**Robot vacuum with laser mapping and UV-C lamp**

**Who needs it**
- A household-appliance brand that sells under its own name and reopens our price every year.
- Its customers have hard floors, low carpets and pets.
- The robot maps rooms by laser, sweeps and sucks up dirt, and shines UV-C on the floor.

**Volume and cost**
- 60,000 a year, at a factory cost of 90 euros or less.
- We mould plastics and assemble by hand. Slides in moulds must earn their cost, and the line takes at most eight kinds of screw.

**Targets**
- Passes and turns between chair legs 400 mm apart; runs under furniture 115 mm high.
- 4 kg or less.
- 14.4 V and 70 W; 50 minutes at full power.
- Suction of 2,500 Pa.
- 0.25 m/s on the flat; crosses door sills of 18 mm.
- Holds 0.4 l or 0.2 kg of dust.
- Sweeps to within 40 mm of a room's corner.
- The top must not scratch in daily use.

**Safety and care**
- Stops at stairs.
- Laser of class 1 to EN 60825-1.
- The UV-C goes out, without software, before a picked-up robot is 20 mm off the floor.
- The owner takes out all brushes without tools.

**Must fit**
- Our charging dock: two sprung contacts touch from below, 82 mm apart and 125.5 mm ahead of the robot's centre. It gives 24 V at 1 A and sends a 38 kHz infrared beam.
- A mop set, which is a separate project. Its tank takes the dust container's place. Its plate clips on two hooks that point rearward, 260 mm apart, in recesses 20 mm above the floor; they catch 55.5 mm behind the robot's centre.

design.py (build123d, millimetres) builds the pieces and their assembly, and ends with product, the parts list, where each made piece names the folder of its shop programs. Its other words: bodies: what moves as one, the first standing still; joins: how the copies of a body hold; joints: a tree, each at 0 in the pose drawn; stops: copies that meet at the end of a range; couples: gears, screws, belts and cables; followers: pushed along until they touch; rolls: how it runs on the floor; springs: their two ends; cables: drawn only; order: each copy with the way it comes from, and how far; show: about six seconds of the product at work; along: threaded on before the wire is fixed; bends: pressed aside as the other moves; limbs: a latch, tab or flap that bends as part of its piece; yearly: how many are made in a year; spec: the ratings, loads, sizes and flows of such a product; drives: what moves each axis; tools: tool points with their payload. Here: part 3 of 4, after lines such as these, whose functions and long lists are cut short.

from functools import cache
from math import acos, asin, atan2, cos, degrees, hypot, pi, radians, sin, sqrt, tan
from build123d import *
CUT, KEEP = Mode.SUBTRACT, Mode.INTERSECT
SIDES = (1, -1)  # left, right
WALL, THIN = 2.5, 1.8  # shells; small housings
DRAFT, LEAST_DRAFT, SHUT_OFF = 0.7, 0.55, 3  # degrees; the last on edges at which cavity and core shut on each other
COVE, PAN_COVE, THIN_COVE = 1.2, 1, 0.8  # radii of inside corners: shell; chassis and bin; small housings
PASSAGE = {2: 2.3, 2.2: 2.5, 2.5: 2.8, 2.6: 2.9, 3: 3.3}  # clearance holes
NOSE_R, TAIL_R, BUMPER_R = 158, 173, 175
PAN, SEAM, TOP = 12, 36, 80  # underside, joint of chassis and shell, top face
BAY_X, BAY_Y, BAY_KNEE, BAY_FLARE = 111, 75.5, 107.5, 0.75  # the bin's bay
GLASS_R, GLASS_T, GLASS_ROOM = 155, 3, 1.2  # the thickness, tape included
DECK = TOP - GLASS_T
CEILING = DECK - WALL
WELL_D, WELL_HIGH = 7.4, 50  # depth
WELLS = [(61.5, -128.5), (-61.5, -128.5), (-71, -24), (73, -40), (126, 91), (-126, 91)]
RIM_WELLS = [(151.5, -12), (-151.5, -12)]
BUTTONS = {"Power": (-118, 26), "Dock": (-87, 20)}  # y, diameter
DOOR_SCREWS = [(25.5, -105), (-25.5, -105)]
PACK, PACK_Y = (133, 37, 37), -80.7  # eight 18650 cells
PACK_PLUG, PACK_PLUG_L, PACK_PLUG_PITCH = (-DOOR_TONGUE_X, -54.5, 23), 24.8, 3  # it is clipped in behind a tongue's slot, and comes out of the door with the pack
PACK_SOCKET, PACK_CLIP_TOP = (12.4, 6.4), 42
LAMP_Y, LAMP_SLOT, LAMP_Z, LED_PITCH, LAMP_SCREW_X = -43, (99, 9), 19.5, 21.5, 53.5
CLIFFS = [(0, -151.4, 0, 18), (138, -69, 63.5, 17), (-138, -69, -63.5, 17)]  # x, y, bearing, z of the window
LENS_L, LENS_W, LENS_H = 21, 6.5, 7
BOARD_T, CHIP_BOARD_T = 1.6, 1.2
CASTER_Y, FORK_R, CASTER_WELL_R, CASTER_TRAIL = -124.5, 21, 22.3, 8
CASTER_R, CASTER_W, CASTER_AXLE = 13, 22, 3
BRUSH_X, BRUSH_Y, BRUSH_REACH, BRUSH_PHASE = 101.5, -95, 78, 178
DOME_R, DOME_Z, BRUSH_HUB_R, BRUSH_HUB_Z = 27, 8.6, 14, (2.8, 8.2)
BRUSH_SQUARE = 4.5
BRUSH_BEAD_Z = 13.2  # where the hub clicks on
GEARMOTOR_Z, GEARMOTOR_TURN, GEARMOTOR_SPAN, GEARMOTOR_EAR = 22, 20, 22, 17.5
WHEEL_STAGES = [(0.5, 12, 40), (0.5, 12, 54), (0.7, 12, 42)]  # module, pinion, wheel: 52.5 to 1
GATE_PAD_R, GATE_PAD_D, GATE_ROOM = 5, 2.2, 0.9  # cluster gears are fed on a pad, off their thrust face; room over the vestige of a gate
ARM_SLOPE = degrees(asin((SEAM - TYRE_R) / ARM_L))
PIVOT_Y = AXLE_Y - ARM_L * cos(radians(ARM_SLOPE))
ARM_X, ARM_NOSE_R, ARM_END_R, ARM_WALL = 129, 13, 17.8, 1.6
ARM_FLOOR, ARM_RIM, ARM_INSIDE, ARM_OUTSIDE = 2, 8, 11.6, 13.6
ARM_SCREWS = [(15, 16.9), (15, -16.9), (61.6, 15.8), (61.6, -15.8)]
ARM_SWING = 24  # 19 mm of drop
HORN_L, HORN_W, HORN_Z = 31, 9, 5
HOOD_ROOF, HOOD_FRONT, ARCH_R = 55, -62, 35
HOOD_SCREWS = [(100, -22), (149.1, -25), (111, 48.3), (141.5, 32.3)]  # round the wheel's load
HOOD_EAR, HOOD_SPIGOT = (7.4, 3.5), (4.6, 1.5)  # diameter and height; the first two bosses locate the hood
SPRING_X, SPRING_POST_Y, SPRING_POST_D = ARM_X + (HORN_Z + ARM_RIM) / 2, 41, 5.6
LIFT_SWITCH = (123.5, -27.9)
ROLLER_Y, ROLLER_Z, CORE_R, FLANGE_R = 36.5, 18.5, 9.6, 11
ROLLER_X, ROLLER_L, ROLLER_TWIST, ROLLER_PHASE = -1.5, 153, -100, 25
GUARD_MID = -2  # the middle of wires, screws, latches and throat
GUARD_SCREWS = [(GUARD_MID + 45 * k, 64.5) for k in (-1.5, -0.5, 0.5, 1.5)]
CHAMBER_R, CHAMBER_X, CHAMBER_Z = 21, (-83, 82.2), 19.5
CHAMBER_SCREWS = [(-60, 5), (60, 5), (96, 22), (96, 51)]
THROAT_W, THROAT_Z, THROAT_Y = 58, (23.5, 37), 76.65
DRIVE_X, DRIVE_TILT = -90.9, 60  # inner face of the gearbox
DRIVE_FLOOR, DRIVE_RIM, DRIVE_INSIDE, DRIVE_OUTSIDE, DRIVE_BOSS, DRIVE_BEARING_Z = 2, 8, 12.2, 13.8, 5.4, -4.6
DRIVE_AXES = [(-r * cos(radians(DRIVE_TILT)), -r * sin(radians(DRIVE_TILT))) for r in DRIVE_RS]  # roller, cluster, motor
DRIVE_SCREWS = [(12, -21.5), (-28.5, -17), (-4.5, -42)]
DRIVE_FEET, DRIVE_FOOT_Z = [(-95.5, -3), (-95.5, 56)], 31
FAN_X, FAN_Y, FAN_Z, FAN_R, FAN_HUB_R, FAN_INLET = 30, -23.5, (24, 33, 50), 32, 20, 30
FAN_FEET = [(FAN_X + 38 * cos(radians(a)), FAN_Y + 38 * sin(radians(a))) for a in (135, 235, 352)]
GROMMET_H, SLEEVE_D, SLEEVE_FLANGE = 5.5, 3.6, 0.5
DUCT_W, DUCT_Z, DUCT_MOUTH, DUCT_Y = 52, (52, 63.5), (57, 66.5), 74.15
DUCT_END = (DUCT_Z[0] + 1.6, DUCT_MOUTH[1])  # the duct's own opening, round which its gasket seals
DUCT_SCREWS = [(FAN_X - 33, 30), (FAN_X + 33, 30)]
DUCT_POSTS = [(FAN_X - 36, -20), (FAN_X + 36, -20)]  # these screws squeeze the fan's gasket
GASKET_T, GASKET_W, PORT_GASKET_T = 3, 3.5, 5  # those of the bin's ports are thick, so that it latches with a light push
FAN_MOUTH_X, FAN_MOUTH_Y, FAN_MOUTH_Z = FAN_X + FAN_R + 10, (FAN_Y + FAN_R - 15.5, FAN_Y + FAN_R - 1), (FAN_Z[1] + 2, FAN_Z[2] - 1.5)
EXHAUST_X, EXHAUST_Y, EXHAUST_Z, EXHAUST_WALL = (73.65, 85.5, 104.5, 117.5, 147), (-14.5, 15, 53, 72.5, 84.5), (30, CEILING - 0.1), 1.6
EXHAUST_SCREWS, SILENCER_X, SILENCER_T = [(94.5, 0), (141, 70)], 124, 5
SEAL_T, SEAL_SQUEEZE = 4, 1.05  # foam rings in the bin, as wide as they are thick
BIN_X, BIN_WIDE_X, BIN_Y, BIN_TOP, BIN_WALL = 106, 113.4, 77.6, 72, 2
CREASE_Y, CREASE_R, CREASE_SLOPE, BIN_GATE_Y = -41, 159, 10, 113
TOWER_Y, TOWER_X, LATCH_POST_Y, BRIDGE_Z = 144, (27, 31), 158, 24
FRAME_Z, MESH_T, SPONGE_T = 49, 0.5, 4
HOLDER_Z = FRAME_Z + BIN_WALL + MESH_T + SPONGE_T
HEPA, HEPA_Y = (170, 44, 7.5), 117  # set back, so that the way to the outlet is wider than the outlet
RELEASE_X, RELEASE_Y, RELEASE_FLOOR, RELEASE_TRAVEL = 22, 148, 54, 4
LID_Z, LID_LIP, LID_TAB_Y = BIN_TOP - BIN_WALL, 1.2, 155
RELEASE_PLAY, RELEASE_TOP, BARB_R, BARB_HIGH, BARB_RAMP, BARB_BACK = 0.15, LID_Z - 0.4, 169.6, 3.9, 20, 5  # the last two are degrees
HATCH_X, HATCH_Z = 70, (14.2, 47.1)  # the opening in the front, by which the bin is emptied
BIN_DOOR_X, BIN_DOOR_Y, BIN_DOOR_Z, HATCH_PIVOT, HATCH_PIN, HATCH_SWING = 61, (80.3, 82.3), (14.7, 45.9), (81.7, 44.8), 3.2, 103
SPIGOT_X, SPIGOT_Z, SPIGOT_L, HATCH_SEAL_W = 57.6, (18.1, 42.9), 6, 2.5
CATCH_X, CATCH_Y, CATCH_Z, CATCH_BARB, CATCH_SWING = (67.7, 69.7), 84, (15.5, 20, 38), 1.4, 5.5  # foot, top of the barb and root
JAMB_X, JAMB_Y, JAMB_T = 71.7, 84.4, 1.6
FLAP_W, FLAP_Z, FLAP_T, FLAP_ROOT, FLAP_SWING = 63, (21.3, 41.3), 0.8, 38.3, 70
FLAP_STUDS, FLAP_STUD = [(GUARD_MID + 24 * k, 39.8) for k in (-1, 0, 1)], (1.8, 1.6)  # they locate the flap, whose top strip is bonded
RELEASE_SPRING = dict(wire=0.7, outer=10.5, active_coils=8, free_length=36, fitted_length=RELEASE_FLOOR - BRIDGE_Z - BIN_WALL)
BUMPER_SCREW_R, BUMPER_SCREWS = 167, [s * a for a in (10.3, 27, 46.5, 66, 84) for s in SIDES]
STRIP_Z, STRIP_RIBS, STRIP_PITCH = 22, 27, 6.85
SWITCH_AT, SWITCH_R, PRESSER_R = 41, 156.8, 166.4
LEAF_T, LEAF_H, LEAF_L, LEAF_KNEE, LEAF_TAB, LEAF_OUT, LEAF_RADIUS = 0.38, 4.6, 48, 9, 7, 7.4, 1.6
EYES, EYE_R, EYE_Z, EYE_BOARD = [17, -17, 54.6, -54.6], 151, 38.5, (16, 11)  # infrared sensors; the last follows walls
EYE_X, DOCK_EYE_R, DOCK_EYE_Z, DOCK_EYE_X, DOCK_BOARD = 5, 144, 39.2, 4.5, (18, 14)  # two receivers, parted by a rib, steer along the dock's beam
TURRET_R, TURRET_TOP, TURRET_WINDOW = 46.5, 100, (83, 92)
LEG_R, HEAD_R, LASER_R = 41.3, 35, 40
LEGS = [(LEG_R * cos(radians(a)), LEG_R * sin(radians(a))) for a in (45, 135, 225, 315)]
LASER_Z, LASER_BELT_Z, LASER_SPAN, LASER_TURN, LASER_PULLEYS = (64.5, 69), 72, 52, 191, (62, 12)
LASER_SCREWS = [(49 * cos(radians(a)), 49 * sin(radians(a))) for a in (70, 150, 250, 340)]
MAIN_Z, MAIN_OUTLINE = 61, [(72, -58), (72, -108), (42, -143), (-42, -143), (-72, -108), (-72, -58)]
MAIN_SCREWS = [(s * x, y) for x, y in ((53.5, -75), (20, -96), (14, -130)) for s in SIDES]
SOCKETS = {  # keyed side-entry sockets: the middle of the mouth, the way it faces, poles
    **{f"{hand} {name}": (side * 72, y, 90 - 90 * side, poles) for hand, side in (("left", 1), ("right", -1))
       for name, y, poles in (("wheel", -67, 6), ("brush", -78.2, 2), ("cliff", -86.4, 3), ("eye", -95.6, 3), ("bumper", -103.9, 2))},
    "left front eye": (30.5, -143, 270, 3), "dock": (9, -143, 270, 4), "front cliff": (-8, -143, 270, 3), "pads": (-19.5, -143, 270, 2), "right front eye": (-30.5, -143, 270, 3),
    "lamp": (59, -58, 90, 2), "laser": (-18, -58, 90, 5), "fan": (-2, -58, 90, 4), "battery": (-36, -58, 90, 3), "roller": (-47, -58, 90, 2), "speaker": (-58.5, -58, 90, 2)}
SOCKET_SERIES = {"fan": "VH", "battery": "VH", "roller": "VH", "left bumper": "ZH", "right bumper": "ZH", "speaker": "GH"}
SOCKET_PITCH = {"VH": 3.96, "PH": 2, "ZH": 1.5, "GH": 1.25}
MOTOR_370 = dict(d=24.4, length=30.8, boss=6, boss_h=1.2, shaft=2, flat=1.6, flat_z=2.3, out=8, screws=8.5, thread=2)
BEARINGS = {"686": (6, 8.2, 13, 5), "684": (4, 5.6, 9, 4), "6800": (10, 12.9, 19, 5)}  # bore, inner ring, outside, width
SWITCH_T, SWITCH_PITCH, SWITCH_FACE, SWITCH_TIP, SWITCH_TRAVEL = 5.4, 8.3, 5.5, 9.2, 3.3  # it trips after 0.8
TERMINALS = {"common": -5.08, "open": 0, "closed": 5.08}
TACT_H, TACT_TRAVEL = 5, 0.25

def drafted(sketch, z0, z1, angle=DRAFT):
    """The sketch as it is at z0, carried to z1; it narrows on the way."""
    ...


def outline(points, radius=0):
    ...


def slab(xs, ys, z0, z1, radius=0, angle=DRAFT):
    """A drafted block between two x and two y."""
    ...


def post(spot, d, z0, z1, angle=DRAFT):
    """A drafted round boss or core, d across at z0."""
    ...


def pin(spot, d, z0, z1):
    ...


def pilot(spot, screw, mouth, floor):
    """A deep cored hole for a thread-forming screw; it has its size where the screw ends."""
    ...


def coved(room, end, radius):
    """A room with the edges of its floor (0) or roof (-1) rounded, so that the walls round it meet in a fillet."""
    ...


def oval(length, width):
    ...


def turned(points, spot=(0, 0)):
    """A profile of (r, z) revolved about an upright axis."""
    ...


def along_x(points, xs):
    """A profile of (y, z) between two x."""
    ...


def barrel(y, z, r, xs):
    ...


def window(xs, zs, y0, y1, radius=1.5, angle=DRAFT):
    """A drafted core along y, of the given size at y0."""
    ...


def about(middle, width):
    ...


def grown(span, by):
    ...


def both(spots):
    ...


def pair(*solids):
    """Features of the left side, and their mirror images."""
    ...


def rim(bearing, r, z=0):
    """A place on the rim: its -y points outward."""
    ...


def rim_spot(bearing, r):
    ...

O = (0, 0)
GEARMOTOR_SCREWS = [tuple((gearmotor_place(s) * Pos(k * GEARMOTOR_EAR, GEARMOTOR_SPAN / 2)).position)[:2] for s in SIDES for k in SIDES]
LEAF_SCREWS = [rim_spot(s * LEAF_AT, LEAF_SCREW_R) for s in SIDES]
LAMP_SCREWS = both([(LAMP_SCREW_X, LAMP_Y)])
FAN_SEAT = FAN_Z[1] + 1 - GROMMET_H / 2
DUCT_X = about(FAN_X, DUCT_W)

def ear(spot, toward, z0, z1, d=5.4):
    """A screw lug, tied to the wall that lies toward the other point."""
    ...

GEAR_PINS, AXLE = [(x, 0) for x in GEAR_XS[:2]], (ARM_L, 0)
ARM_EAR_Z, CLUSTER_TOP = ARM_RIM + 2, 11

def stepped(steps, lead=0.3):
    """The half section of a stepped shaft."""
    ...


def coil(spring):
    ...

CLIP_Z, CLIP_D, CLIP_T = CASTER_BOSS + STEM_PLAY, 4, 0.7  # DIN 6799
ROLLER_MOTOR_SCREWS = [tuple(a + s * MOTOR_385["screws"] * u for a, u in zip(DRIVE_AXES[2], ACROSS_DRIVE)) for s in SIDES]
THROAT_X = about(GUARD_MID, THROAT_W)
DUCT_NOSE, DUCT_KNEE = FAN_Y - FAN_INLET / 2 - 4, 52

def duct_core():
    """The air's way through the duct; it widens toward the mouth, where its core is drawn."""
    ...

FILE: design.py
def make_fan_duct():
    floor, roof = DUCT_Z
    with BuildPart() as duct:
        add(along_x([(DUCT_NOSE - 1, floor), (DUCT_Y - 1.3, floor), (DUCT_Y - 1.3, DUCT_MOUTH[1] + 1.3), (DUCT_KNEE - 0.3, roof), (DUCT_NOSE - 1, roof - 0.9)], grown(DUCT_X, 5)))
        add(drafted(outline([(DUCT_X[0] - 0.7, DUCT_NOSE - 0.2), (DUCT_X[1] + 0.7, DUCT_NOSE - 0.2), (DUCT_X[1] + 1.9, DUCT_Y), (DUCT_X[0] - 1.9, DUCT_Y)]), floor, TOP), mode=KEEP)
        add([slab(grown(DUCT_X, 4.2), (DUCT_Y - 2.3, DUCT_Y), floor, z, 0, LEAST_DRAFT) for z in grown(DUCT_END, GASKET_W + 0.3)])
        add(slab((DUCT_POSTS[0][0] - 3.5, DUCT_POSTS[1][0] + 3.5), about(DUCT_POSTS[0][1], 7), floor, floor + 2, 3))
        add([ear(s, (FAN_X, s[1]), floor, floor + 2, 7) for s in DUCT_SCREWS])
        add([duct_core(), pin((FAN_X, FAN_Y), FAN_INLET, floor - 1, floor + 3), *[pin(s, PASSAGE[2.6], 40, floor + 3) for s in DUCT_SCREWS + DUCT_POSTS]], mode=CUT)
    return duct.part


def gasket(size, thick, wide=GASKET_W, radius=1.5):
    with BuildPart() as foam:
        add(slab(about(0, size[0] + 2 * wide), about(0, size[1] + 2 * wide), 0, thick, 3, 0))
        add(slab(about(0, size[0]), about(0, size[1]), 0, thick, radius, 0), mode=CUT)
    return foam.part


INLET, OUTLET = (THROAT_W, THROAT_Z[1] - THROAT_Z[0]), (DUCT_W, DUCT_END[1] - DUCT_END[0])


def make_inlet_gasket():
    return gasket(INLET, PORT_GASKET_T)


def make_outlet_gasket():
    return gasket(OUTLET, PORT_GASKET_T)


def make_fan_gasket():
    with BuildPart() as foam:
        add(pin(O, FAN_INLET + 2 * GASKET_W, 0, GASKET_T))
        add(pin(O, FAN_INLET, 0, GASKET_T), mode=CUT)
    return foam.part


def exhaust_form(inset):
    """From the blower's mouth, round the left wheel, and out through the shell."""
    (x0, x1, x2, x3, x4), (y0, y1, y2, y3, y4), far = EXHAUST_X, EXHAUST_Y, 200
    corners = [(x0, y0, 1, 1), (x2, y0, -1, 1), (x2, y2, -1, 1), (x4, y2, 1, 1), (x4, y1, 1, 1), (far, y1, 0, 1), (far, y4, 0, -1), (x3, y4, 1, -1), (x3, y3, 1, -1), (x1, y3, 1, -1), (x1, y1, 1, -1), (x0, y1, 1, -1)]
    return drafted(outline([(x + u * inset, y + v * inset) for x, y, u, v in corners], 2), EXHAUST_Z[1], EXHAUST_Z[0] + inset, LEAST_DRAFT)


def exhaust_port():
    return slab(FAN_MOUTH_Y, FAN_MOUTH_Z, FAN_MOUTH_X, FAN_MOUTH_X + 4.5, 1.5).moved(Plane.YZ.location)


def make_exhaust_duct():
    """An open tray; the shell is its roof and its outer wall."""
    floor, top = EXHAUST_Z
    with BuildPart() as duct:
        add(exhaust_form(0))
        add(coved(exhaust_form(EXHAUST_WALL), 0, THIN_COVE), mode=CUT)
        for y0, y1 in ((EXHAUST_Y[2] + 1, EXHAUST_Y[2] + 3.4), (EXHAUST_Y[4] - 3.4, EXHAUST_Y[4] - 1)):  # the silencer stands between these ribs
            add([slab(about(x, 1.4), (y0, y1), floor + 1, top - 12, 0, LEAST_DRAFT) for x in grown((SILENCER_X, SILENCER_X + SILENCER_T), 0.7)])
        add(post(O, 2 * (TAIL_R - WALL - 0.3), floor, top), mode=KEEP)
        add([exhaust_port(), *[pin(s, PASSAGE[2.6], floor, floor + 3) for s in EXHAUST_SCREWS]], mode=CUT)
    return duct.part


def make_exhaust_gasket():
    return gasket([b - a for a, b in (FAN_MOUTH_Y, FAN_MOUTH_Z)], GASKET_T)


def make_exhaust_sponge():
    """Open-cell foam across the duct, against the blower's whine."""
    with BuildPart() as foam:
        add(slab(grown(EXHAUST_Y[2::2], -EXHAUST_WALL - 0.42), (EXHAUST_Z[0] + EXHAUST_WALL, CEILING), 0, SILENCER_T, 1, 0))
    return foam.part


# ---- Dust bin ----


def bin_plan(inset, half=BIN_WIDE_X):
    """The bin as it is at its top edge."""
    knee = BAY_KNEE + (half - inset - BAY_X) * BAY_FLARE + 1.3 + inset * 1.25
    side = [(half - inset, BIN_Y + inset), (half - inset, knee), (half - inset + 40, knee + 40 * BAY_FLARE), (half - inset + 40, 200)]
    with BuildSketch() as sketch:
        add(outline(side + [(-x, y) for x, y in side[::-1]], max(4 - inset, 1)))
        Circle(TAIL_R - 0.2 - inset, mode=KEEP)
    return sketch.sketch


def bin_inset(z):
    """How far the bin's inner wall lies inside its plan at that height."""
    return BIN_WALL + (BIN_TOP - z) * tan(radians(DRAFT))


def bin_form(inset):
    z, far = PAN + inset, 240
    with BuildPart() as form:
        add(drafted(bin_plan(inset), BIN_TOP + inset, z))
        side = outline([(BIN_X - inset, 60), (140, 60), (140, 200), (BIN_X - inset, 200)]) - outline([(100, 96 + inset), (200, 171 + inset), (200, 210), (100, 210)]).moved(Pos(0, 4.6 + inset * 0.25))
        add(pair(drafted(side, 5, SEAM + inset)), mode=CUT)  # the shoulders ride on the chassis
        add(turned([(CREASE_R, z), (far, z + (far - CREASE_R) * tan(radians(CREASE_SLOPE))), (far, 0), (CREASE_R, 0)], (0, CREASE_Y)), mode=CUT)
    return form.part


def bin_room():
    """Its floor meets the walls in a fillet, but for the front, where the door's frame sits."""
    room = bin_form(BIN_WALL).solid()
    return room.fillet(PAN_COVE, room.edges().filter_by(lambda e: e.bounding_box().max.Z < BRIDGE_Z and e.center().Z > PAN + BIN_WALL + 1))


def tower_plan(grow):
    with BuildSketch() as sketch:
        add(outline([(TOWER_X[0] + grow, TOWER_Y - grow), (TOWER_X[1] + grow, 176), (-TOWER_X[1] - grow, 176), (-TOWER_X[0] - grow, TOWER_Y - grow)], 4 + grow))
        Circle(TAIL_R - 3 + grow / 2, mode=KEEP)
    return sketch.sketch


def bin_ports():
    return [window(about(0, 2 * HATCH_X), HATCH_Z, BIN_Y + 3.2, BIN_Y - 1, 0.5, -LEAST_DRAFT), window(DUCT_X, DUCT_MOUTH, BIN_Y - 1, BIN_Y + 3.2)]


def thumb_notch():
    return slab(about(0, 2 * RELEASE_X - 6), (165, 180), RELEASE_FLOOR - RELEASE_TRAVEL, TOP, 0, -SHUT_OFF)


def make_dust_bin():
    seat, roof = (0, LATCH_POST_Y), BRIDGE_Z + BIN_WALL
    with BuildPart() as inside:
        add([drafted(tower_plan(BIN_WALL - 0.2), roof, 5, -DRAFT), drafted(collar_plan(BIN_WALL), LID_Z, roof - 1, -DRAFT)])
        add(pair(*[slab((BIN_X - 1.5, BIN_WIDE_X), about(y, 1.4), FRAME_Z, SEAM + 1, 0, -DRAFT) for y in (84, 102)]))  # carry the filter frame
        add(slab(about(0, 1.4), (RELEASE_Y - 5, RELEASE_Y - 1), FRAME_Z, roof - 1, 0, -DRAFT))
        add(bin_form(BIN_WALL / 2), mode=KEEP)
    with BuildPart() as box:
        add(bin_form(0))
        add(along_x([(BIN_Y, PAN), (BIN_Y + 2.2, PAN), (BIN_Y, PAN + 1.5)], about(0, 2 * BIN_X)), mode=CUT)  # a chamfer leads it in
        add(bin_room(), mode=CUT)
        add(inside.part)
        add([drafted(tower_plan(-0.2), BRIDGE_Z, 5, -LEAST_DRAFT), drafted(collar_plan(0), roof, TOP, -LEAST_DRAFT) & bin_form(BIN_WALL)], mode=CUT)  # finger pocket and shaft of the release
        add(drafted(collar_plan(-2), BRIDGE_Z, roof, 0) & pin(O, 2 * (TAIL_R - 5), 0, TOP), mode=CUT)
        add([pin(seat, 14, BRIDGE_Z, roof), slab(about(0, 2 * RELEASE_X), about(seat[1], 1.6), BRIDGE_Z, roof, 0, 0), slab(about(0, 1.6), (RELEASE_Y, TAIL_R - 4), BRIDGE_Z, roof, 0, 0)])
        add([pin(seat, 6.2, 5, 40), *bin_ports(), thumb_notch()], mode=CUT)
        add(slab(about(0, 5), (RELEASE_Y - GATE_ROOM - 0.2, RELEASE_Y + 1), RELEASE_TOP - RELEASE_TRAVEL - 2.5, TOP, 0, -LEAST_DRAFT), mode=CUT)  # the gate of the release runs in this groove
        add(drafted(bin_plan(LID_LIP), LID_Z, TOP, 0), mode=CUT)  # the lid's ledge
        add(turned([(1.4, PAN - 1), (2.4, PAN - 1), (2.4, PAN + 0.3), (1.4, PAN + 0.3)], (0, BIN_GATE_Y)), mode=CUT)  # ring round the gate mark
    return box.part


def collar_plan(grow):
    return outline([(RELEASE_X + grow, RELEASE_Y - grow), (RELEASE_X + grow, 190), (-RELEASE_X - grow, 190), (-RELEASE_X - grow, RELEASE_Y - grow)], 4 + grow)


def plate(xs, zs, ys, radius=0, angle=0):
    """An upright plate across the bin, of the given size at the first y."""
    return window(xs, zs, *ys, radius, angle)


def make_bin_door():
    """It carries the inlet, and swings up to empty the bin when both catches are pinched; the draught draws it on to its seal."""
    (front, back), (pivot_y, pivot_z), (inner, outer), (foot, barb, root) = BIN_DOOR_Y, HATCH_PIVOT, CATCH_X, CATCH_Z
    tooth = outline([(outer - 0.5, front + 0.05), (outer + CATCH_BARB, front + 0.05), (outer + CATCH_BARB, pivot_y), (outer - 0.1, CATCH_Y), (outer - 0.5, CATCH_Y)])
    with BuildPart() as door:
        add([plate(about(0, 2 * BIN_DOOR_X), BIN_DOOR_Z, BIN_DOOR_Y, 1), plate(about(0, 2 * outer), (root, BIN_DOOR_Z[1]), BIN_DOOR_Y)])
        add(pair(barrel(pivot_y, pivot_z, HATCH_PIN / 2, (outer - 2, JAMB_X + JAMB_T + 0.7))))
        add(plate(about(0, 2 * SPIGOT_X), SPIGOT_Z, (back, back + SPIGOT_L), 1.5, DRAFT) - plate(about(0, 2 * SPIGOT_X - 2.8), grown(SPIGOT_Z, -1.4), (back, back + SPIGOT_L), 0.3, -DRAFT))  # shields the seal from dirt
        add(pair(plate(CATCH_X, (foot, root + 2), (front, CATCH_Y)), drafted(tooth, foot, barb, 0),
                 plate((BIN_DOOR_X + 2.5, outer), (foot, foot + 9), BIN_DOOR_Y), plate((BIN_DOOR_X + 2.5, BIN_DOOR_X + 3.9), (foot, foot + 9), (front, front - 1.9))))  # catches, with a grip for a finger
        add([Solid.make_cylinder(FLAP_STUD[0] / 2, FLAP_STUD[1], Plane((x, back, z), z_dir=(0, 1, 0))) for x, z in FLAP_STUDS])
        add(plate(THROAT_X, THROAT_Z, BIN_DOOR_Y, 1.5), mode=CUT)
    return door.part


def make_door_frame():
    """Bonded in behind the opening: the seat of the door's seal, and the bearings of its pins."""
    out, floor, roof, wall = JAMB_X + JAMB_T, PAN + BIN_WALL, HATCH_Z[1] + 0.1, lambda z: BIN_Y + BIN_WALL + (BIN_TOP + BIN_WALL - z) * tan(radians(DRAFT))
    with BuildPart() as frame:
        add(plate(about(0, 2 * out), (floor, roof + JAMB_T), (BIN_Y, JAMB_Y + JAMB_T), 0, LEAST_DRAFT))
        add(plate(about(0, 2 * JAMB_X), (floor - 1, roof), (JAMB_Y, BIN_Y), 0, -LEAST_DRAFT), mode=CUT)
        add(pair(plate((CATCH_X[1] + 0.2, JAMB_X + 1), (HATCH_PIVOT[1] - 3.5, roof + 1), (JAMB_Y + 0.5, BIN_Y), 0, LEAST_DRAFT)))  # they bear the pins at their roots
        add(along_x([(BIN_Y - 1, 0), (wall(0), 0), (wall(TOP), TOP), (BIN_Y - 1, TOP)], about(0, 2 * BIN_X)), mode=CUT)
        add(plate(about(0, 2 * SPIGOT_X + 0.8), (SPIGOT_Z[0] - 0.9, SPIGOT_Z[1] + 0.4), (JAMB_Y, JAMB_Y + JAMB_T), 1.5), mode=CUT)
        add([barrel(*HATCH_PIVOT, HATCH_PIN / 2 + 0.1, about(0, 2 * BIN_X)), plate(about(0, 2 * BIN_X), about(HATCH_PIVOT[1], HATCH_PIN + 0.2), (BIN_Y, HATCH_PIVOT[0]))], mode=CUT)
    return frame.part


def make_door_seal():
    return gasket((2 * SPIGOT_X, SPIGOT_Z[1] - SPIGOT_Z[0]), GASKET_T, HATCH_SEAL_W)


def make_inlet_flap():
    """The draught lifts it; when the fan stops it falls shut on the dirt."""
    with BuildPart() as flap:
        add(slab(about(GUARD_MID, FLAP_W), FLAP_Z, 0, FLAP_T, 1, 0))
        add([pin(s, FLAP_STUD[0], 0, FLAP_T) for s in FLAP_STUDS], mode=CUT)
    return flap.part


def filter_plan(inset):
    """What mesh and sponge cover."""
    with BuildSketch() as sketch:
        add(outline([(-95 + inset, BIN_Y + 5.2 + inset), (95 - inset, BIN_Y + 5.2 + inset), (95 - inset, 200), (-95 + inset, 200)], 2))
        Circle(TAIL_R - 5.5 - inset, mode=KEEP)
        add(outline([(-30 - inset, 142.8 - inset), (30 + inset, 142.8 - inset), (30 + inset, 210), (-30 - inset, 210)], 3), mode=CUT)
    return sketch.sketch


def make_filter_frame():
    top, inset = FRAME_Z + BIN_WALL, bin_inset(FRAME_Z) + 0.2
    with BuildPart() as frame:
        add(drafted(bin_plan(inset), FRAME_Z, top, 0))
        with BuildSketch(Plane.XY.offset(FRAME_Z)) as windows:
            add(filter_plan(3.5))
            with Locations((-46, 0), (0, 0), (46, 0)):
                Rectangle(4, 400, mode=CUT)
            with Locations((0, 115)):
                Rectangle(400, 4, mode=CUT)
        extrude(amount=BIN_WALL, mode=CUT)
        add(pair(slab((95.2, 96.8), (BIN_Y + 5.5, 134), top - 1, HOLDER_Z)))  # these locate the sponge and carry the holder
        add(drafted(collar_plan(BIN_WALL + 0.45), FRAME_Z, top, 0), mode=CUT)
    return frame.part


def make_filter_mesh():
    with BuildPart() as mesh:
        add(drafted(filter_plan(0), 0, MESH_T, 0))
    return mesh.part


def make_filter_sponge():
    with BuildPart() as sponge:
        add(drafted(filter_plan(0), 0, SPONGE_T, 0))
    return sponge.part


HEPA_Z = HOLDER_Z + 1.4
HEPA_XS, HEPA_YS = about(0, HEPA[0]), about(HEPA_Y, HEPA[1])


def make_filter_holder():
    pocket = SEAL_T - SEAL_SQUEEZE - 0.05
    with BuildPart() as holder:
        add(drafted(bin_plan(bin_inset(HOLDER_Z) + 0.3), HOLDER_Z, HEPA_Z, 0))
        add(slab(grown(HEPA_XS, pocket + WALL), grown(HEPA_YS, pocket + WALL), HEPA_Z - 0.5, HEPA_Z + SEAL_T + 1, pocket + WALL))
        add(pair(slab(about(HEPA_XS[1] + 14, 1.6), about(HEPA_Y, 20), HEPA_Z - 0.5, LID_Z - 1)))  # to lift it by
        add([slab(grown(HEPA_XS, pocket), grown(HEPA_YS, pocket), HEPA_Z, TOP, pocket, -DRAFT), slab(grown(HEPA_XS, -2.5), grown(HEPA_YS, -2.5), 40, HEPA_Z, 2, 0), drafted(collar_plan(BIN_WALL + 0.5), 40, TOP, 0)], mode=CUT)
    return holder.part


def make_filter_seal():
    """Round the HEPA panel, against the rim of its holder."""
    with BuildPart() as foam:
        add(slab(grown(HEPA_XS, SEAL_T), about(0, HEPA[1] + 2 * SEAL_T), 0, SEAL_T, SEAL_T, 0))
        add(slab(HEPA_XS, about(0, HEPA[1]), 0, SEAL_T, 0, 0), mode=CUT)
    return foam.part


def make_bin_seal():
    """One lies under the lid and one under the filter holder; each wipes the bin's walls all round."""
    inset = BIN_WALL + 0.05 - SEAL_SQUEEZE
    with BuildPart() as foam:
        add(drafted(bin_plan(inset) - collar_plan(inset), 0, SEAL_T, 0))
        add(drafted(bin_plan(inset + SEAL_T) - collar_plan(inset + SEAL_T), 0, SEAL_T, 0), mode=CUT)
    return foam.part


def make_bin_lid():
    """It lies on a ledge, held by the grip of its seal, and is lifted by its edge over the thumb recess."""
    with BuildPart() as lid:
        add(drafted(bin_plan(LID_LIP + 0.2), LID_Z, BIN_TOP, 0))
        add([slab(about(k * 50 - 20, 1.4), grown(HEPA_YS, 1.5), LID_Z + 1, HEPA_Z + HEPA[2] + 0.4) for k in (-1, 0, 1.7)])  # the draught lifts the filters against these
        add(slab(about(0, 2 * RELEASE_X + 1.2), (LID_TAB_Y, 190), 40, TOP, 0, 0), mode=CUT)
    return lid.part


def release_section():
    """It follows its shaft closely, so that the barbs can't rock back under the rim."""
    with BuildSketch() as section:
        add(collar_plan((RELEASE_TOP - BRIDGE_Z - BIN_WALL) * tan(radians(LEAST_DRAFT)) - RELEASE_PLAY))
        Circle(TAIL_R - 0.2 - bin_inset(RELEASE_TOP - BIN_WALL) - RELEASE_PLAY, mode=KEEP)
    return section.sketch


def thumb_recess():
    return coved(drafted(collar_plan(-2), RELEASE_FLOOR + BIN_WALL, TOP, -LEAST_DRAFT), 0, BIN_WALL / 2)


def make_bin_release():
    seat, foot = (0, LATCH_POST_Y), BIN_TOP - 1
    start, top = LID_TAB_Y + 0.8, foot + BARB_HIGH
    ramp = along_x([(start, RELEASE_TOP), (TAIL_R, RELEASE_TOP), (TAIL_R, top), (start + BARB_HIGH / tan(radians(BARB_RAMP)), top), (start, foot)], about(0, 2 * BIN_X))
    back = turned([(0, RELEASE_TOP), (TAIL_R, RELEASE_TOP), (TAIL_R, foot), (BARB_R + 0.1, foot), (BARB_R + 0.1 - BARB_HIGH * tan(radians(BARB_BACK)), top), (0, top)])
    with BuildPart() as release:
        add(drafted(release_section(), RELEASE_TOP, BRIDGE_Z + BIN_WALL + RELEASE_TRAVEL))
        add(drafted(release_section(), RELEASE_TOP, top) & ramp & back)  # two barbs bear on the shell's rim, and keep both gaskets squeezed
        add(thumb_recess(), mode=CUT)
        pocket = (drafted(collar_plan(-2), 20, RELEASE_FLOOR) & post(O, 2 * (TAIL_R - 5), 20, RELEASE_FLOOR)).solid()
        add(pocket.fillet(BIN_WALL / 2, pocket.edges().filter_by(lambda e: e.center().Z > RELEASE_FLOOR - 1 or e.center().Z > 21 and e.center().Y > LATCH_POST_Y)), mode=CUT)
        add(post(seat, 5.3, BRIDGE_Z, RELEASE_FLOOR + 1, -LEAST_DRAFT))
        add(pilot(seat, 3, BRIDGE_Z, BRIDGE_Z + 24), mode=CUT)
    return release.part


def make_release_spring():
    return coil(RELEASE_SPRING)


# ---- Boards, bare ----


def board(sketch, thickness, holes=()):
    with BuildPart() as plate:
        add(drafted(sketch, 0, thickness, 0))
        if holes:
            add([pin(spot, d, 0, thickness) for spot, d in holes], mode=CUT)
    return plate.part


def oblong(length, width):
    return [(length / 2, -width / 2), (length / 2, width / 2), (-length / 2, width / 2), (-length / 2, -width / 2)]


LAMP_OUTLINE, CLIFF_OUTLINE, EYE_OUTLINE = [(x - 2, y) for x, y in oblong(132, 12)], oblong(18, 5.4), oblong(*EYE_BOARD)
ENCODER_D, ENCODER_HOLE, ENCODER_TABS = 23, 7, 8
TIE_Y, TIE_W, TIE_T, TIE_NECK = 16, 2.5, 1, 16  # a tie holds the leads on a tab of the encoder
ENCODER_PADS = {"MB": 50, "GND": 70, "OUT": 90, "VBAT": 110, "MA": 130}  # degrees round the board
LAMP_PAD_X, LAMP_PAD_Y, CLIFF_PADS, EYE_PAD_Y, ENCODER_PAD_R = 60.5, 1.8, (-7.5, 4.9, 7.6), 3.7, 9.6  # where the leads are soldered
DOCK_PAD_Y = 5.3


def socket_series(name):
    return SOCKET_SERIES.get(name, "PH")


def socket_pitch(name):
    return SOCKET_PITCH[socket_series(name)]


def make_main_board():
    return board(outline(MAIN_OUTLINE, 3), BOARD_T, [(s, PASSAGE[2.6]) for s in MAIN_SCREWS])


def make_lamp_board():
    return board(outline(LAMP_OUTLINE, 1), BOARD_T, [((x, 0), PASSAGE[2.2]) for x, _ in LAMP_SCREWS])


def make_cliff_board():
    return board(outline(CLIFF_OUTLINE, 1.5), CHIP_BOARD_T)


def make_eye_board():
    return board(outline(EYE_OUTLINE, 0.5), CHIP_BOARD_T)


def make_dock_board():
    return board(outline(oblong(*DOCK_BOARD), 0.5), CHIP_BOARD_T)


def make_encoder_board():
    with BuildSketch() as disc:
        Circle(ENCODER_D / 2)
        high = TIE_Y + TIE_W / 2 + 0.2
        side = [(TIE_NECK / 2, 0), (TIE_NECK / 2, high), (TIE_NECK / 2 + 1, high), (TIE_NECK / 2 + 1, high + 2)]
        add(outline(side + [(-x, y) for x, y in side[::-1]]))
    return board(disc.sketch, CHIP_BOARD_T, [(O, ENCODER_HOLE), *[((s * ENCODER_TABS, 0), 1.8) for s in SIDES]])


# ---- Bought parts ----


def screw(d, length, head=None, high=None):
    """A cross-recessed pan head; thread-forming unless the head's sizes are given."""
    tip = [(0.1 * d, -length), (d / 2, 0.8 * d - length)] if head is None else [(0.38 * d, -length), (d / 2, 0.12 * d - length)]
    r, h = (head or 1.9 * d) / 2, high or 0.83 * d
    with BuildPart() as part:
        add(turned([(0, -length), *tip, (d / 2, 0), (r, 0), (r, 0.5 * h), (0.88 * r, 0.8 * h), (0.62 * r, h), (0, h)]))
        add([slab(about(0, 1.1 * r), about(0, 0.24 * r), h + 0.1, 0.4 * h, 0, 0).rotate(Axis.Z, a) for a in (0, 90)], mode=CUT)
    return part.part


def ring(bore, outside, width):
    with BuildPart() as part:
        add(pin(O, outside, 0, width))
        add(pin(O, bore, 0, width), mode=CUT)
    return part.part


def inner_ring(name):
    bore, shoulder, _, width = BEARINGS[name]
    return ring(bore, shoulder, width)


def outer_ring(name):
    _, shoulder, outside, width = BEARINGS[name]
    r0, r1, r2 = shoulder / 2 + 0.05, outside / 2 - 0.2 * (outside - shoulder), outside / 2
    with BuildPart() as part:
        add(turned([(r0, 0.3), (r1, 0.3), (r1, 0), (r2, 0), (r2, width), (r1, width), (r1, width - 0.3), (r0, width - 0.3)]))
    return part.part


def dowel(d, length):
    with BuildPart() as part:
        add(turned(stepped([(d, 0), (0, length)], d / 10)))
    return part.part

def make_e_clip():
    with BuildPart() as clip:
        add(pin(O, 9, 0, CLIP_T))
        add([pin(O, CLIP_D, 0, CLIP_T), drafted(outline([(1.67, 0), (1.67, -1.6), (2.6, -5), (-2.6, -5), (-1.67, -1.6), (-1.67, 0)]), 0, CLIP_T, 0)], mode=CUT)
    return clip.part


def motor_can(m, tabs):
    """The front on z = 0, the shaft toward +z, the screws along y."""
    with BuildPart() as can:
        add(pin(O, m["d"], 4 - m["length"], 0))
        fillet(can.edges().group_by(Axis.Z)[-1], 0.9)
        add([pin(O, m["d"] - 0.8, -m["length"], 0.1 - m["length"] + 4), pin(O, m["boss"], -m["length"] - 2, m["boss_h"])])
        add([slab(about(s * tabs, 0.4), about(0, 1.6), -m["length"] - 4.4, -m["length"], 0, 0) for s in SIDES])
        add([pin(O, m["shaft"] + 0.04, -50, 5), *[pin((0, s * m["screws"]), m["thread"], -3.5, 1) for s in SIDES]], mode=CUT)
    return can.part


def motor_shaft(m, behind):
    with BuildPart() as shaft:
        add(turned(stepped([(m["shaft"], -m["length"] - behind), (0, m["out"])], 0.2)))
        add(slab((m["flat"] - m["shaft"] / 2, 3), (-2, 2), m["flat_z"], m["out"] + 1, 0, 0), mode=CUT)
    return shaft.part


def make_gearmotor():
    """Output on the z axis, pointing down; the motor stands at the other end of the gearbox."""
    far = (0, GEARMOTOR_SPAN)
    with BuildPart() as case:
        add(drafted(oval(GEARMOTOR_SPAN + 25, 25), 0, 11, 0).moved(Location((0, GEARMOTOR_SPAN / 2, 0), 90)))
        add([drafted(oval(2 * GEARMOTOR_EAR + 7, 7), 0, WALL, 0).moved(Pos(0, GEARMOTOR_SPAN / 2)), pin(O, 10, -7, 0), pin(far, 24.4, 11, 30), pin(far, 6, 30, 31)])
        add([slab(about(s * 8, 0.4), about(far[1], 1.6), 30, 33, 0, 0) for s in SIDES])
        add([pin(O, 6.54, -8, 4), *[pin((s * GEARMOTOR_EAR, GEARMOTOR_SPAN / 2), PASSAGE[2.6], -1, 4) for s in SIDES]], mode=CUT)
    return case.part


def make_gearmotor_output():
    neck, end, half = BRUSH_BEAD_Z - GEARMOTOR_Z, BRUSH_HUB_Z[0] + 1.6 - GEARMOTOR_Z, BRUSH_SQUARE / 2
    square = neck + 0.8
    with BuildPart() as shaft:
        add([pin(O, 6.5, square, 3.9), slab(about(0, BRUSH_SQUARE), about(0, BRUSH_SQUARE), square, end, 0, 0), post(O, 3.6, end, end - 1.2, 25)])
        groove = along_x([(half, neck - 0.65), (half - 0.38, neck - 0.05), (half - 0.38, square), (half, square)], (-3, 3))
        add([groove.rotate(Axis.Z, 90 * k) for k in range(4)], mode=CUT)
    return shaft.part


def make_blower():
    """A scroll with its inlet on top and its mouth toward +x; the motor and driver hang below."""
    low, floor, top = FAN_Z
    feet, mouth = [(x - FAN_X, y - FAN_Y) for x, y in FAN_FEET], [y - FAN_Y for y in FAN_MOUTH_Y]
    with BuildPart() as casing:
        add([pin(O, 2 * FAN_R, floor, top), slab((0, FAN_MOUTH_X - FAN_X), grown(mouth, 1.5), floor, top, 0, 0), pin(O, 2 * FAN_HUB_R, low, floor)])
        add([ear(s, O, floor, floor + 2, 9) for s in feet])
        add(slab((FAN_MOUTH_X - FAN_X - 1.5, FAN_MOUTH_X - FAN_X), grown(mouth, GASKET_W), *grown(FAN_MOUTH_Z, GASKET_W), 0, 0))
        add([pin(O, 2 * FAN_R - 3, floor + 2, top - 1.5), slab((0, FAN_MOUTH_X), mouth, *FAN_MOUTH_Z, 0, 0), pin(O, FAN_INLET, floor + 3, top), pin(O, 3.04, low + 2, top)], mode=CUT)
        add([pin(s, 5.4, floor, floor + 2) for s in feet], mode=CUT)
    return casing.part


def make_impeller():
    z = FAN_Z[1] + 2.6
    with BuildPart() as wheel:
        add([turned([(0, FAN_Z[0] + 2.2), (1.5, FAN_Z[0] + 2.2), (1.5, z), (25, z), (25, z + 1), (6, z + 1.5), (2, z + 7), (0, z + 7)]), pin(O, 50, z + 9, z + 10) - pin(O, FAN_INLET - 2, 0, TOP)])
        add([slab(about(0, 16), about(0, 0.8), z + 0.5, z + 9.5, 0, 0).moved(Rot(0, 0, 40 * k) * Location((18, 0, 0), 50)) for k in range(9)])
    return wheel.part


def make_grommet():
    with BuildPart() as part:
        h, r = GROMMET_H / 2, SLEEVE_D / 2
        add(turned([(r, -h), (4, -h), (4, -1), (2.7, -1), (2.7, 1), (4, 1), (4, h), (r, h)]))
    return part.part


def make_sleeve():
    """The screw clamps this, and not the rubber."""
    with BuildPart() as part:
        top = GROMMET_H + SLEEVE_FLANGE
        add(turned([(1.4, 0), (SLEEVE_D / 2, 0), (SLEEVE_D / 2, GROMMET_H), (4, GROMMET_H), (4, top), (1.4, top)]))
    return part.part


def make_cable_tie():
    """Drawn shut round the encoder's tab and its three leads."""
    xs, zs, ys = about(0, TIE_NECK), (0, CHIP_BOARD_T + 1.15), about(TIE_Y, TIE_W)
    with BuildPart() as tie:
        add([window(grown(xs, TIE_T), grown(zs, TIE_T), *ys, TIE_T, 0), slab(about(0, 5), about(TIE_Y, 4.7), -4.2, -0.1, 0, 0)])
        add(window(xs, zs, *ys, 0, 0), mode=CUT)
    return tie.part


def pack_bores():
    return [pin((k * PACK_PLUG_PITCH, 0), 1.9, 0, PACK_PLUG_L) for k in (-1, 0, 1)]


def make_pack_plug():
    with BuildPart() as plug:
        add([slab(about(0, 9.7), about(0, 4.4), 0, 14, 0, 0), slab(about(0, 3), (2, 4.4), 2, 7.5, 0, 0)])
        add(pack_bores(), mode=CUT)
    return plug.part


def make_pack_socket():
    with BuildPart() as socket:
        add(slab(about(0, PACK_SOCKET[0]), about(0, PACK_SOCKET[1]), PACK_PLUG_L - 17, PACK_PLUG_L, 0, 0))
        add([slab(about(0, 9.7), about(0, 4.4), 0, 14, 0, 0), *pack_bores()], mode=CUT)
    return socket.part


LASER_MOTOR = (LASER_SPAN * cos(radians(LASER_TURN)), LASER_SPAN * sin(radians(LASER_TURN)))
BELT_D = 1.5


def make_laser_base():
    low, top = LASER_Z
    with BuildPart() as base:
        add([pin(O, 2 * LASER_R, low, top), ear(LASER_MOTOR, O, top - WALL, top, 28), pin(O, 30, top, top + 8)])
        add([ear(s, O, top - WALL, top, 8).fuse(ear((s[0] * 0.88, s[1] * 0.88), O, top - WALL, top, 7.8)) for s in LASER_SCREWS])
        add([pin(LASER_MOTOR, 24.6, low - 1, top - WALL), pin(LASER_MOTOR, 6.1, low, top), pin(O, 22, top, TOP), *[pin(s, PASSAGE[2.6], low, top) for s in LASER_SCREWS]], mode=CUT)
    return base.part


def make_laser_motor():
    top = LASER_Z[1] - WALL
    with BuildPart() as can:
        add([pin(O, 24.4, top - 12.3, top), pin(O, 6, top - 13, top + 1.2), *[slab(about(s * 8, 0.4), about(0, 1.6), top - 14.8, top - 12, 0, 0) for s in SIDES]])
        add(pin(O, 2.04, top - 4, top + 2), mode=CUT)
    return can.part


def grooved(d):
    """The rim of a pulley for the round belt, from below to above."""
    r, z = d / 2 - BELT_D / 2, LASER_BELT_Z
    return [(r + 1.2, z - 1.6), (r + 1.2, z - 1.1), (r, z - 0.8), (r, z + 0.8), (r + 1.2, z + 1.1), (r + 1.2, z + 1.6)]


def make_laser_pulley():
    rim_points, foot = grooved(LASER_PULLEYS[1]), LASER_Z[1] - WALL - 3.9
    with BuildPart() as pulley:
        add(turned([(0, foot), (1, foot), (1, rim_points[0][1]), *rim_points, (0, rim_points[-1][1])]))
    return pulley.part


def make_laser_head():
    rim_points, top, eye = grooved(LASER_PULLEYS[0]), TURRET_TOP - 5, sum(TURRET_WINDOW) / 2
    low, seat = rim_points[0][1], LASER_Z[1] + 8.05
    with BuildPart() as head:
        add(turned([(0, seat), (15.03, seat), (15.03, low), *rim_points, (rim_points[-1][0], DECK), (HEAD_R, DECK), (HEAD_R, top - 2), (HEAD_R - 2, top), (0, top)]))
        add([Solid.make_cylinder(r, 14, Plane((x, -HEAD_R - 1, eye), z_dir=(0, 1, 0))) for x, r in ((-13, 3), (13, 4))], mode=CUT)  # laser and camera
    return head.part


def make_laser_belt():
    r1, r2 = [d / 2 for d in LASER_PULLEYS]
    a = asin((r1 - r2) / LASER_SPAN)
    first, second = (r1 * sin(a), r1 * cos(a)), (LASER_SPAN + r2 * sin(a), r2 * cos(a))
    with BuildPart() as belt:
        with BuildLine() as middle:
            Line(first, second)
            ThreePointArc(second, (LASER_SPAN + r2, 0), (second[0], -second[1]))
            Line((second[0], -second[1]), (first[0], -first[1]))
            ThreePointArc((first[0], -first[1]), (-r1, 0), first)
        with BuildSketch(Plane(origin=(*first, 0), z_dir=(cos(a), -sin(a), 0))):
            Circle(BELT_D / 2)
        sweep(path=middle.wire())
    return belt.part


def make_battery():
    """Two by two rows of cells in a shrunk sleeve."""
    r = PACK[1] / 4
    with BuildPart() as pack:
        add([barrel(y * r, z * r, r, about(0, PACK[0])) for y in SIDES for z in SIDES])
        add(slab(about(0, PACK[0]), about(0, 3.4 * r), -1.7 * r, 1.7 * r, 0, 0) & barrel(0, 0, 2.1 * r, about(0, PACK[0] + 2)))
    return pack.part


def make_glass():
    with BuildPart() as glass:
        add(pin(O, 2 * GLASS_R, 0, GLASS_T - 0.1))
        chamfer(glass.edges().group_by(Axis.Z)[-1], 0.5)
        add([pin(O, 2 * (TURRET_R + GLASS_ROOM), 0, GLASS_T), *[pin((0, y), d + 2 * GLASS_ROOM, 0, GLASS_T) for y, d in BUTTONS.values()]], mode=CUT)
    return glass.part


def make_hepa_filter():
    length, width, high = HEPA
    folds = [(k * (length - 3) / 52 - (length - 3) / 2, 0.5 + (high - 1.6) * (k % 2)) for k in range(53)]
    with BuildPart() as panel:
        add(slab(HEPA_XS, about(0, width), 0, high, 0, 0))
        add(slab(grown(HEPA_XS, -2), about(0, width - 4), 0, high, 0, 0), mode=CUT)
        add(Solid.extrude(Plane.XZ.offset(width / 2 - 1) * outline(folds + [(x, z + 0.6) for x, z in folds[::-1]]).face(), (0, width - 2, 0)))
    return panel.part


def plunger(d, y0, y1):
    return Solid.make_cylinder(d / 2, y1 - y0, Plane((0, y0, SWITCH_T / 2), z_dir=(0, 1, 0)))


def make_switch_case():
    with BuildPart() as case:
        add(slab(about(0, 13.3), (-1.5, SWITCH_FACE), 0, SWITCH_T, 0.4, 0))
        add([slab(about(x, 0.5), (-5, -1), SWITCH_T / 2 - 0.6, SWITCH_T / 2 + 0.6, 0, 0) for x in TERMINALS.values()])
        add([*[pin((s * SWITCH_PITCH / 2, 0), 2, 0, SWITCH_T) for s in SIDES], plunger(2.66, 2.7 - SWITCH_TRAVEL, SWITCH_TIP)], mode=CUT)
    return case.part


def make_switch_plunger():
    with BuildPart() as rod:
        add(plunger(2.6, 2.7, SWITCH_TIP))
        fillet(rod.edges().group_by(Axis.Y)[-1], 1)
    return rod.part


def make_tact_body():
    with BuildPart() as body:
        add([slab(about(0, 6), about(0, 6), 0, 3.5, 0, 0), *[slab(about(0, 9), about(s * 2.25, 0.7), 0, 0.3, 0, 0) for s in SIDES]])
        add(pin(O, 3.6, 2.7 - TACT_TRAVEL, 4), mode=CUT)
    return body.part


def make_tact_plunger():
    with BuildPart() as plunger:
        add(pin(O, 3.5, 2.7, TACT_H))
    return plunger.part


def make_led():
    with BuildPart() as led:
        add([slab(about(0, 3.9), about(0, 3.9), 0, 1.2, 0, 0), post(O, 2.8, 1.2, 1.9, 35)])
    return led.part


def make_speaker():
    with BuildPart() as speaker:
        add(turned([(0, -3.9), (6.75, -3.9), (6.75, -2), (11.2, -2), (11.7, 0), (14, 0), (14, 1.1), (12, 1.1), (11, 0.6), (5, -0.7), (0, 0.4)]))
    return speaker.part


# ---- Places ----

FLIP = Rot(180, 0, 0)


def arm_place(side):
    slope = radians(ARM_SLOPE)
    return Plane((side * ARM_X, PIVOT_Y, SEAM), x_dir=(0, cos(slope), -sin(slope)), z_dir=(side, 0, 0)).location


def drive_place(k=None):
    """The roller gearbox, or its k-th axis with x along the line of axes."""
    case = Plane((DRIVE_X, ROLLER_Y, ROLLER_Z), x_dir=(0, 1, 0), z_dir=(-1, 0, 0)).location
    return case if k is None else case * Location((*DRIVE_AXES[k], 0), DRIVE_TILT)


def roller_place(x=ROLLER_X, turn=0):
    return Plane((x, ROLLER_Y, ROLLER_Z), x_dir=(0, 0, -1), z_dir=(1, 0, 0)).location * Rot(0, 0, turn)


def brush_place(side):
    return Location((side * BRUSH_X, BRUSH_Y, 0), BRUSH_PHASE if side > 0 else 180 - BRUSH_PHASE)


def bin_face(x, zs):
    z = sum(zs) / 2
    return Pos(x, BIN_Y + bin_inset(z) - BIN_WALL, z) * Rot(90 + DRAFT, 0, 0)


def facing_back(x, y, zs, lean=0):
    """A gasket that is stuck on a rear face."""
    return Pos(x, y - (sum(zs) / 2 - CHAMBER_Z) * tan(radians(lean)), sum(zs) / 2) * Rot(lean - 90, 0, 0)


def down(spots, z):
    return [Pos(x, y, z) for x, y in spots]


def up(spots, z):
    return [Pos(x, y, z) * FLIP for x, y in spots]


ARMS = [arm_place(s) for s in SIDES]
SWITCHES = [seat * Rot(0, 0, 180) for seat in down(both([LIFT_SWITCH]), HOOD_ROOF + 2) + [rim(s * SWITCH_AT, SWITCH_R, SEAM) for s in SIDES]]
CASTER = Pos(0, CASTER_Y)
CASTER_SPIN = CASTER * Pos(0, CASTER_TRAIL, CASTER_R) * Rot(0, 90, 0)
MAIN_TOP, ENCODER_Z = MAIN_Z + BOARD_T, -MOTOR_370["length"] - 2.2
ENCODERS = [a * Pos(0, 0, ENCODER_Z) * FLIP * Rot(0, 0, 90 + 90 * s) for a, s in zip(ARMS, SIDES)]
CLIFF_BOARDS = [Location((x, y, z + LENS_H + CHIP_BOARD_T), a) * FLIP for x, y, a, z in CLIFFS]
EYE_BOARDS = [rim(a, EYE_R - CHIP_BOARD_T / 2, EYE_Z + EYE_BOARD[1] / 2) * Rot(90, 0, 0) for a in EYES]
DOCK_EYE = rim(0, DOCK_EYE_R - CHIP_BOARD_T / 2, DOCK_EYE_Z + DOCK_BOARD[1] / 2) * Rot(90, 0, 0)
LENSES = [Location((x, y, z), a) for x, y, a, z in CLIFFS]
TACTS = [Pos(0, y, MAIN_TOP) for y, _ in BUTTONS.values()]
LED_XS = [LED_PITCH * k for k in (-1.5, -0.5, 0.5, 1.5)]
SPRING_Z = SEAM + HORN_L
SCREWS = {  # every screw of a size, by what it holds
    "Screw 3x10": {"left hood": down(HOOD_SCREWS, SEAM + HOOD_EAR[1]), "right hood": down([(-x, y) for x, y in HOOD_SCREWS], SEAM + HOOD_EAR[1]),
                   "shell": up(WELLS, WELL_HIGH - WALL) + up(RIM_WELLS, SEAM - WALL), "release": up([(0, LATCH_POST_Y)], BRIDGE_Z - 0.8)},
    "Screw 2.6x8": {"gearmotors": down(GEARMOTOR_SCREWS, GEARMOTOR_Z + WALL), "chamber": down(CHAMBER_SCREWS, CHAMBER_Z + WALL), "drive": down(DRIVE_FEET, DRIVE_FOOT_Z + WALL),
                    "leaves": down(LEAF_SCREWS, SEAM + LEAF_T), "duct": down(DUCT_SCREWS + DUCT_POSTS, DUCT_Z[0] + 2), "laser": up(LASER_SCREWS, LASER_Z[1] - WALL), "cap": up(LEGS, CEILING),
                    "door": up(DOOR_SCREWS, PAN + 2.2), "springs": down(both([(SPRING_X, SPRING_POST_Y)]), SPRING_Z), "main board": down(MAIN_SCREWS, MAIN_TOP),
                    "exhaust": down(EXHAUST_SCREWS, EXHAUST_Z[0] + EXHAUST_WALL)},
    "Screw 2.6x12": {"fan": down(FAN_FEET, FAN_SEAT + GROMMET_H + SLEEVE_FLANGE)},
    "Screw 2.2x6.5": {"left arm": [ARMS[0] * p for p in down(ARM_SCREWS, ARM_EAR_Z)], "right arm": [ARMS[1] * p for p in down(ARM_SCREWS, ARM_EAR_Z)],
                      "gearbox": [drive_place() * p for p in down(DRIVE_SCREWS, DRIVE_RIM + 2)], "strip": up([rim_spot(a, BUMPER_SCREW_R) for a in BUMPER_SCREWS], STRIP_Z + 2),
                      "guard": up(GUARD_SCREWS, PAN + 1.1), "lamp": down(LAMP_SCREWS, LAMP_Z + BOARD_T)},
    "Screw M2x4": {f"{name} motor": [arm * p for p in down([(0, s * MOTOR_370["screws"]) for s in SIDES], ARM_FLOOR)] for name, arm in zip(("left", "right"), ARMS)},
    "Screw M2.5x5": {"roller motor": [drive_place() * p for p in down(ROLLER_MOTOR_SCREWS, DRIVE_FLOOR)]}}


def at(places, piece):
    return [place * piece for place in places]


def screws_at(name, piece):
    return at([place for places in SCREWS[name].values() for place in places], piece)


def screws(use):
    """The names of the screws that hold that."""
    for name, uses in SCREWS.items():
        holds = [u for u, places in uses.items() for _ in places]
        if use in uses:
            return [f"{name}-{k + 1}" for k, u in enumerate(holds) if u == use]


def copies(name, *numbers):
    return [f"{name}-{k}" for k in numbers or [1]]


def one(*names, k=1):
    return [f"{name}-{k}" for name in names]


def point(place, *xyz):
    return [round(v, 4) for v in (place * Pos(*xyz)).position]


def made(name, material, finish, **more):
    return {name: {"folder": name.lower().replace(" ", "_"), "material": material, "finish": finish, **more}}


def bought(name, what, material=None, finish=None, grams=None, **more):
    given = {"material": material, "finish": finish, "grams": grams}
    return {name: {"bought": what, **{k: v for k, v in given.items() if v}, **more}}


def motor_threads(m):
    return [{"male": False, "d": m["thread"], "pitch": {2: 0.4, 2.5: 0.45}[m["thread"]], "from": [0, s * m["screws"], 0], "to": [0, s * m["screws"], -3.5]} for s in SIDES]


def hinge(name, on, place, axis, **more):
    """A hinge that moves the body of the same name."""
    return {"name": name, "type": "hinge", "on": on, "moves": name, "at": point(place, 0, 0, 0), "axis": axis, **more}


def slide(name, on, spot, axis, travel, **more):
    return {"name": name, "type": "slide", "on": on, "moves": name, "at": spot, "axis": axis, "range": [0, travel], **more}


def put(names, way=None, travel=None, **more):
    return {"put": names, **({"from": way, "travel": travel} if way else {}), **more}


X, Z, ABOVE, BELOW = [1, 0, 0], [0, 0, 1], [0, 0, 1], [0, 0, -1]
HANDS = [("left", "Left", 1, 1), ("right", "Right", -1, 2)]  # names, side, copy


def wheel_module(hand, Hand, side, k):
    """Bodies, joins, joints, gearing and order of one wheel module."""
    arm, out, inward = arm_place(side), [side, 0, 0], [-side, 0, 0]
    case, pins = f"{Hand} arm-1", copies("Gear pin", 2 * k - 1, 2 * k)
    n = lambda *names: one(*names, k=k)
    swing, rotor, first, second, wheel = [f"{hand} {w}" for w in ("arm", "rotor", "first cluster", "second cluster", "wheel")]
    ratios = [-big / small for _, small, big in WHEEL_STAGES]
    return {
        "bodies": {swing: [case, *pins, *n("Arm cover", "Wheel bush", "Wheel motor", "Encoder board", "Cable tie", "Wheel bearing outer"), *screws(f"{hand} arm"), *screws(f"{hand} motor")],
                   rotor: n("Wheel motor shaft", "Wheel pinion", "Encoder magnet"), first: n("First cluster"), second: n("Second cluster"),
                   wheel: n("Wheel shaft", "Wheel gear", "Wheel hub", "Tyre", "Wheel bearing inner")},
        "joins": [*[[c, case, "press"] for c in pins + n("Wheel bearing outer")], *[[*n(a, "Wheel shaft"), "press"] for a in ("Wheel gear", "Wheel hub", "Wheel bearing inner")],
                  [*n("Wheel pinion", "Wheel motor shaft"), "press"], [*n("Encoder board", "Wheel motor"), "solder"],
                  [*n("Encoder magnet", "Wheel motor shaft"), "glue"],  # two-part epoxy
                  [*n("Tyre", "Wheel hub"), "press"],  # it is stretched over the teeth of the rim
                  *[[c, *n("Arm cover"), "press"] for c in pins + n("Wheel bush")], [*n("Cable tie", "Encoder board"), "tie"]],
        "joints": [hinge(swing, "body", arm, [-1, 0, 0], range=[0, ARM_SWING], lifted=True), hinge(wheel, swing, arm * Pos(*AXLE), X), hinge(second, swing, arm * Pos(*GEAR_PINS[1], 7), X),
                   hinge(first, swing, arm * Pos(*GEAR_PINS[0], 7), X), hinge(rotor, swing, arm, X)],
        "stops": [{"joint": swing, "at": a, "between": [case, f"{Hand} hood-1"]} for a in (0, ARM_SWING)],
        # Teeth, gear pins and thrust faces get a plastic-safe PAO grease before the cover goes on
        "couples": [{"follows": second, "drive": wheel, "ratio": ratios[2], "between": n("Second cluster", "Wheel gear")},
                    {"follows": first, "drive": second, "ratio": ratios[1], "between": n("First cluster", "Second cluster")},
                    {"follows": rotor, "drive": first, "ratio": ratios[0], "between": n("Wheel pinion", "First cluster")}],
        "springs": [{"copy": f"Wheel spring-{k}", "from": [swing, [side * SPRING_X, PIVOT_Y + HORN_W / 2, SPRING_Z]], "to": ["body", [side * SPRING_X, SPRING_POST_Y - SPRING_POST_D / 2, SPRING_Z]]}],
        # 370 motor: 4.5 mN m rated, 22 stalled, 6000 rpm; 52.5 to 1 at 80%
        "drives": [{"joint": wheel, "by": n("Wheel motor", "Wheel motor shaft"), "rated": 0.19, "peak": 0.9, "speed": 540}],
        "order": [{"group": f"{hand} tyre", "steps": [put(n("Wheel hub")), put(n("Tyre"), inward, 25)]},
                  {"group": f"{hand} shaft", "steps": [put(n("Wheel shaft")), put(n("Wheel gear"), inward, 30)]},
                  {"group": f"{hand} cover", "steps": [put(n("Arm cover")), put(n("Wheel bush"), inward, 8)]},
                  {"group": f"{hand} drive", "steps": [
                      put([case]), put(n("Wheel bearing outer", "Wheel bearing inner"), out, 16), put(n("Wheel motor", "Wheel motor shaft"), inward, 40), put(screws(f"{hand} motor"), out, 15),
                      put(n("Wheel pinion") + pins, out, 15), put(n("First cluster"), out, 15), put([f"@{hand} shaft"], out, 35), put(n("Second cluster"), out, 15), put([f"@{hand} cover"], out, 10),
                      put(screws(f"{hand} arm"), out, 12), put([f"@{hand} tyre"], inward, 25), put(n("Encoder board"), inward, 12), put(n("Encoder magnet"), inward, 8), put(n("Cable tie"), in_place="tied")]},
                  {"group": f"{hand} brush", "steps": [put(n("Brush hub")), *[step for j in range(3 * k - 2, 3 * k + 1) for step in (
                      {"group": f"arm {j}", "steps": [put(copies("Brush tuft", j)), put(copies("Brush arm", j), in_place="poured")]}, put([f"@arm {j}"], ABOVE, 12))], put(n("Brush cap"), ABOVE, 12)]}]}


# ---- Leads

LEAD_Z = MAIN_TOP + 2.5
RED, GREY, DARK = "red plastic", "grey plastic", "black plastic"


def lead(d, finish, corners, widest=None):
    """A lead along straight runs; each corner is rounded as widely as its legs allow."""
    spots = [Vector(*c) for c in corners]
    legs = [b - a for a, b in zip(spots, spots[1:])]
    ways, room = [v.normalized() for v in legs], [v.length / (1 if k in (0, len(legs) - 1) else 2) for k, v in enumerate(legs)]
    way = [(spots[0], ways[0])]
    for k, (u, v) in enumerate(zip(ways, ways[1:])):
        t, corner = min(room[k], room[k + 1], widest or 10 * d), spots[k + 1]
        way += [(corner - u * t, u), (corner + (v - u).normalized() * t * tan(radians(u.get_angle(v)) / 4), (u + v).normalized()), (corner + v * t, v)]
    way = [p for p, q in zip(way, way[1:] + [(spots[-1],)]) if (p[0] - q[0]).length > 0.3] + [(spots[-1], ways[-1])]
    return cable(d, finish, [("body", *p) for p in way])


def cable(d, finish, way):
    return {"d": d, "finish": finish, "through": [[body, *[[round(c, 2) for c in v] for v in p]] for body, *p in way]}


def wheel_lead(hand, k, finish, pole, pad):
    """It hangs in a free bow from its socket to the tie on the arm."""
    mouth, out = [Vector(p) for p in plug(f"{hand} wheel", pole, 14)]
    x, y = [ENCODER_PAD_R * f(radians(ENCODER_PADS[pad])) for f in (cos, sin)]
    above, tie, end = [Vector(point(ENCODERS[k], x, v, CHIP_BOARD_T + 0.6)) for v in (TIE_Y + 4, TIE_Y, y)]
    down_tab, onward = (end - tie).normalized(), Vector(above.X - out.X, above.Y - out.Y).normalized()
    return cable(1, finish, [("body", mouth, (out - mouth).normalized()), ("body", out + onward * 4 + (0, 0, 2), onward), *[(f"{hand} arm", p, down_tab) for p in (above, tie, end)]])


def plug(name, pole=None, out=8):
    """Where a lead leaves its socket, and its first corner; a flat cable leaves by the middle."""
    x, y, facing, poles = SOCKETS[name]
    mouth = Location((x, y, LEAD_Z), facing + 90) * Pos((pole - (poles + 1) / 2) * socket_pitch(name) if pole else 0, 0)
    return [point(mouth, 0, 0, 0), point(mouth, 0, -out, 0)]


def onto(spot, z=LEAD_Z):
    """The last two corners of a lead that comes down on a terminal."""
    return [(*spot[:2], z), spot]
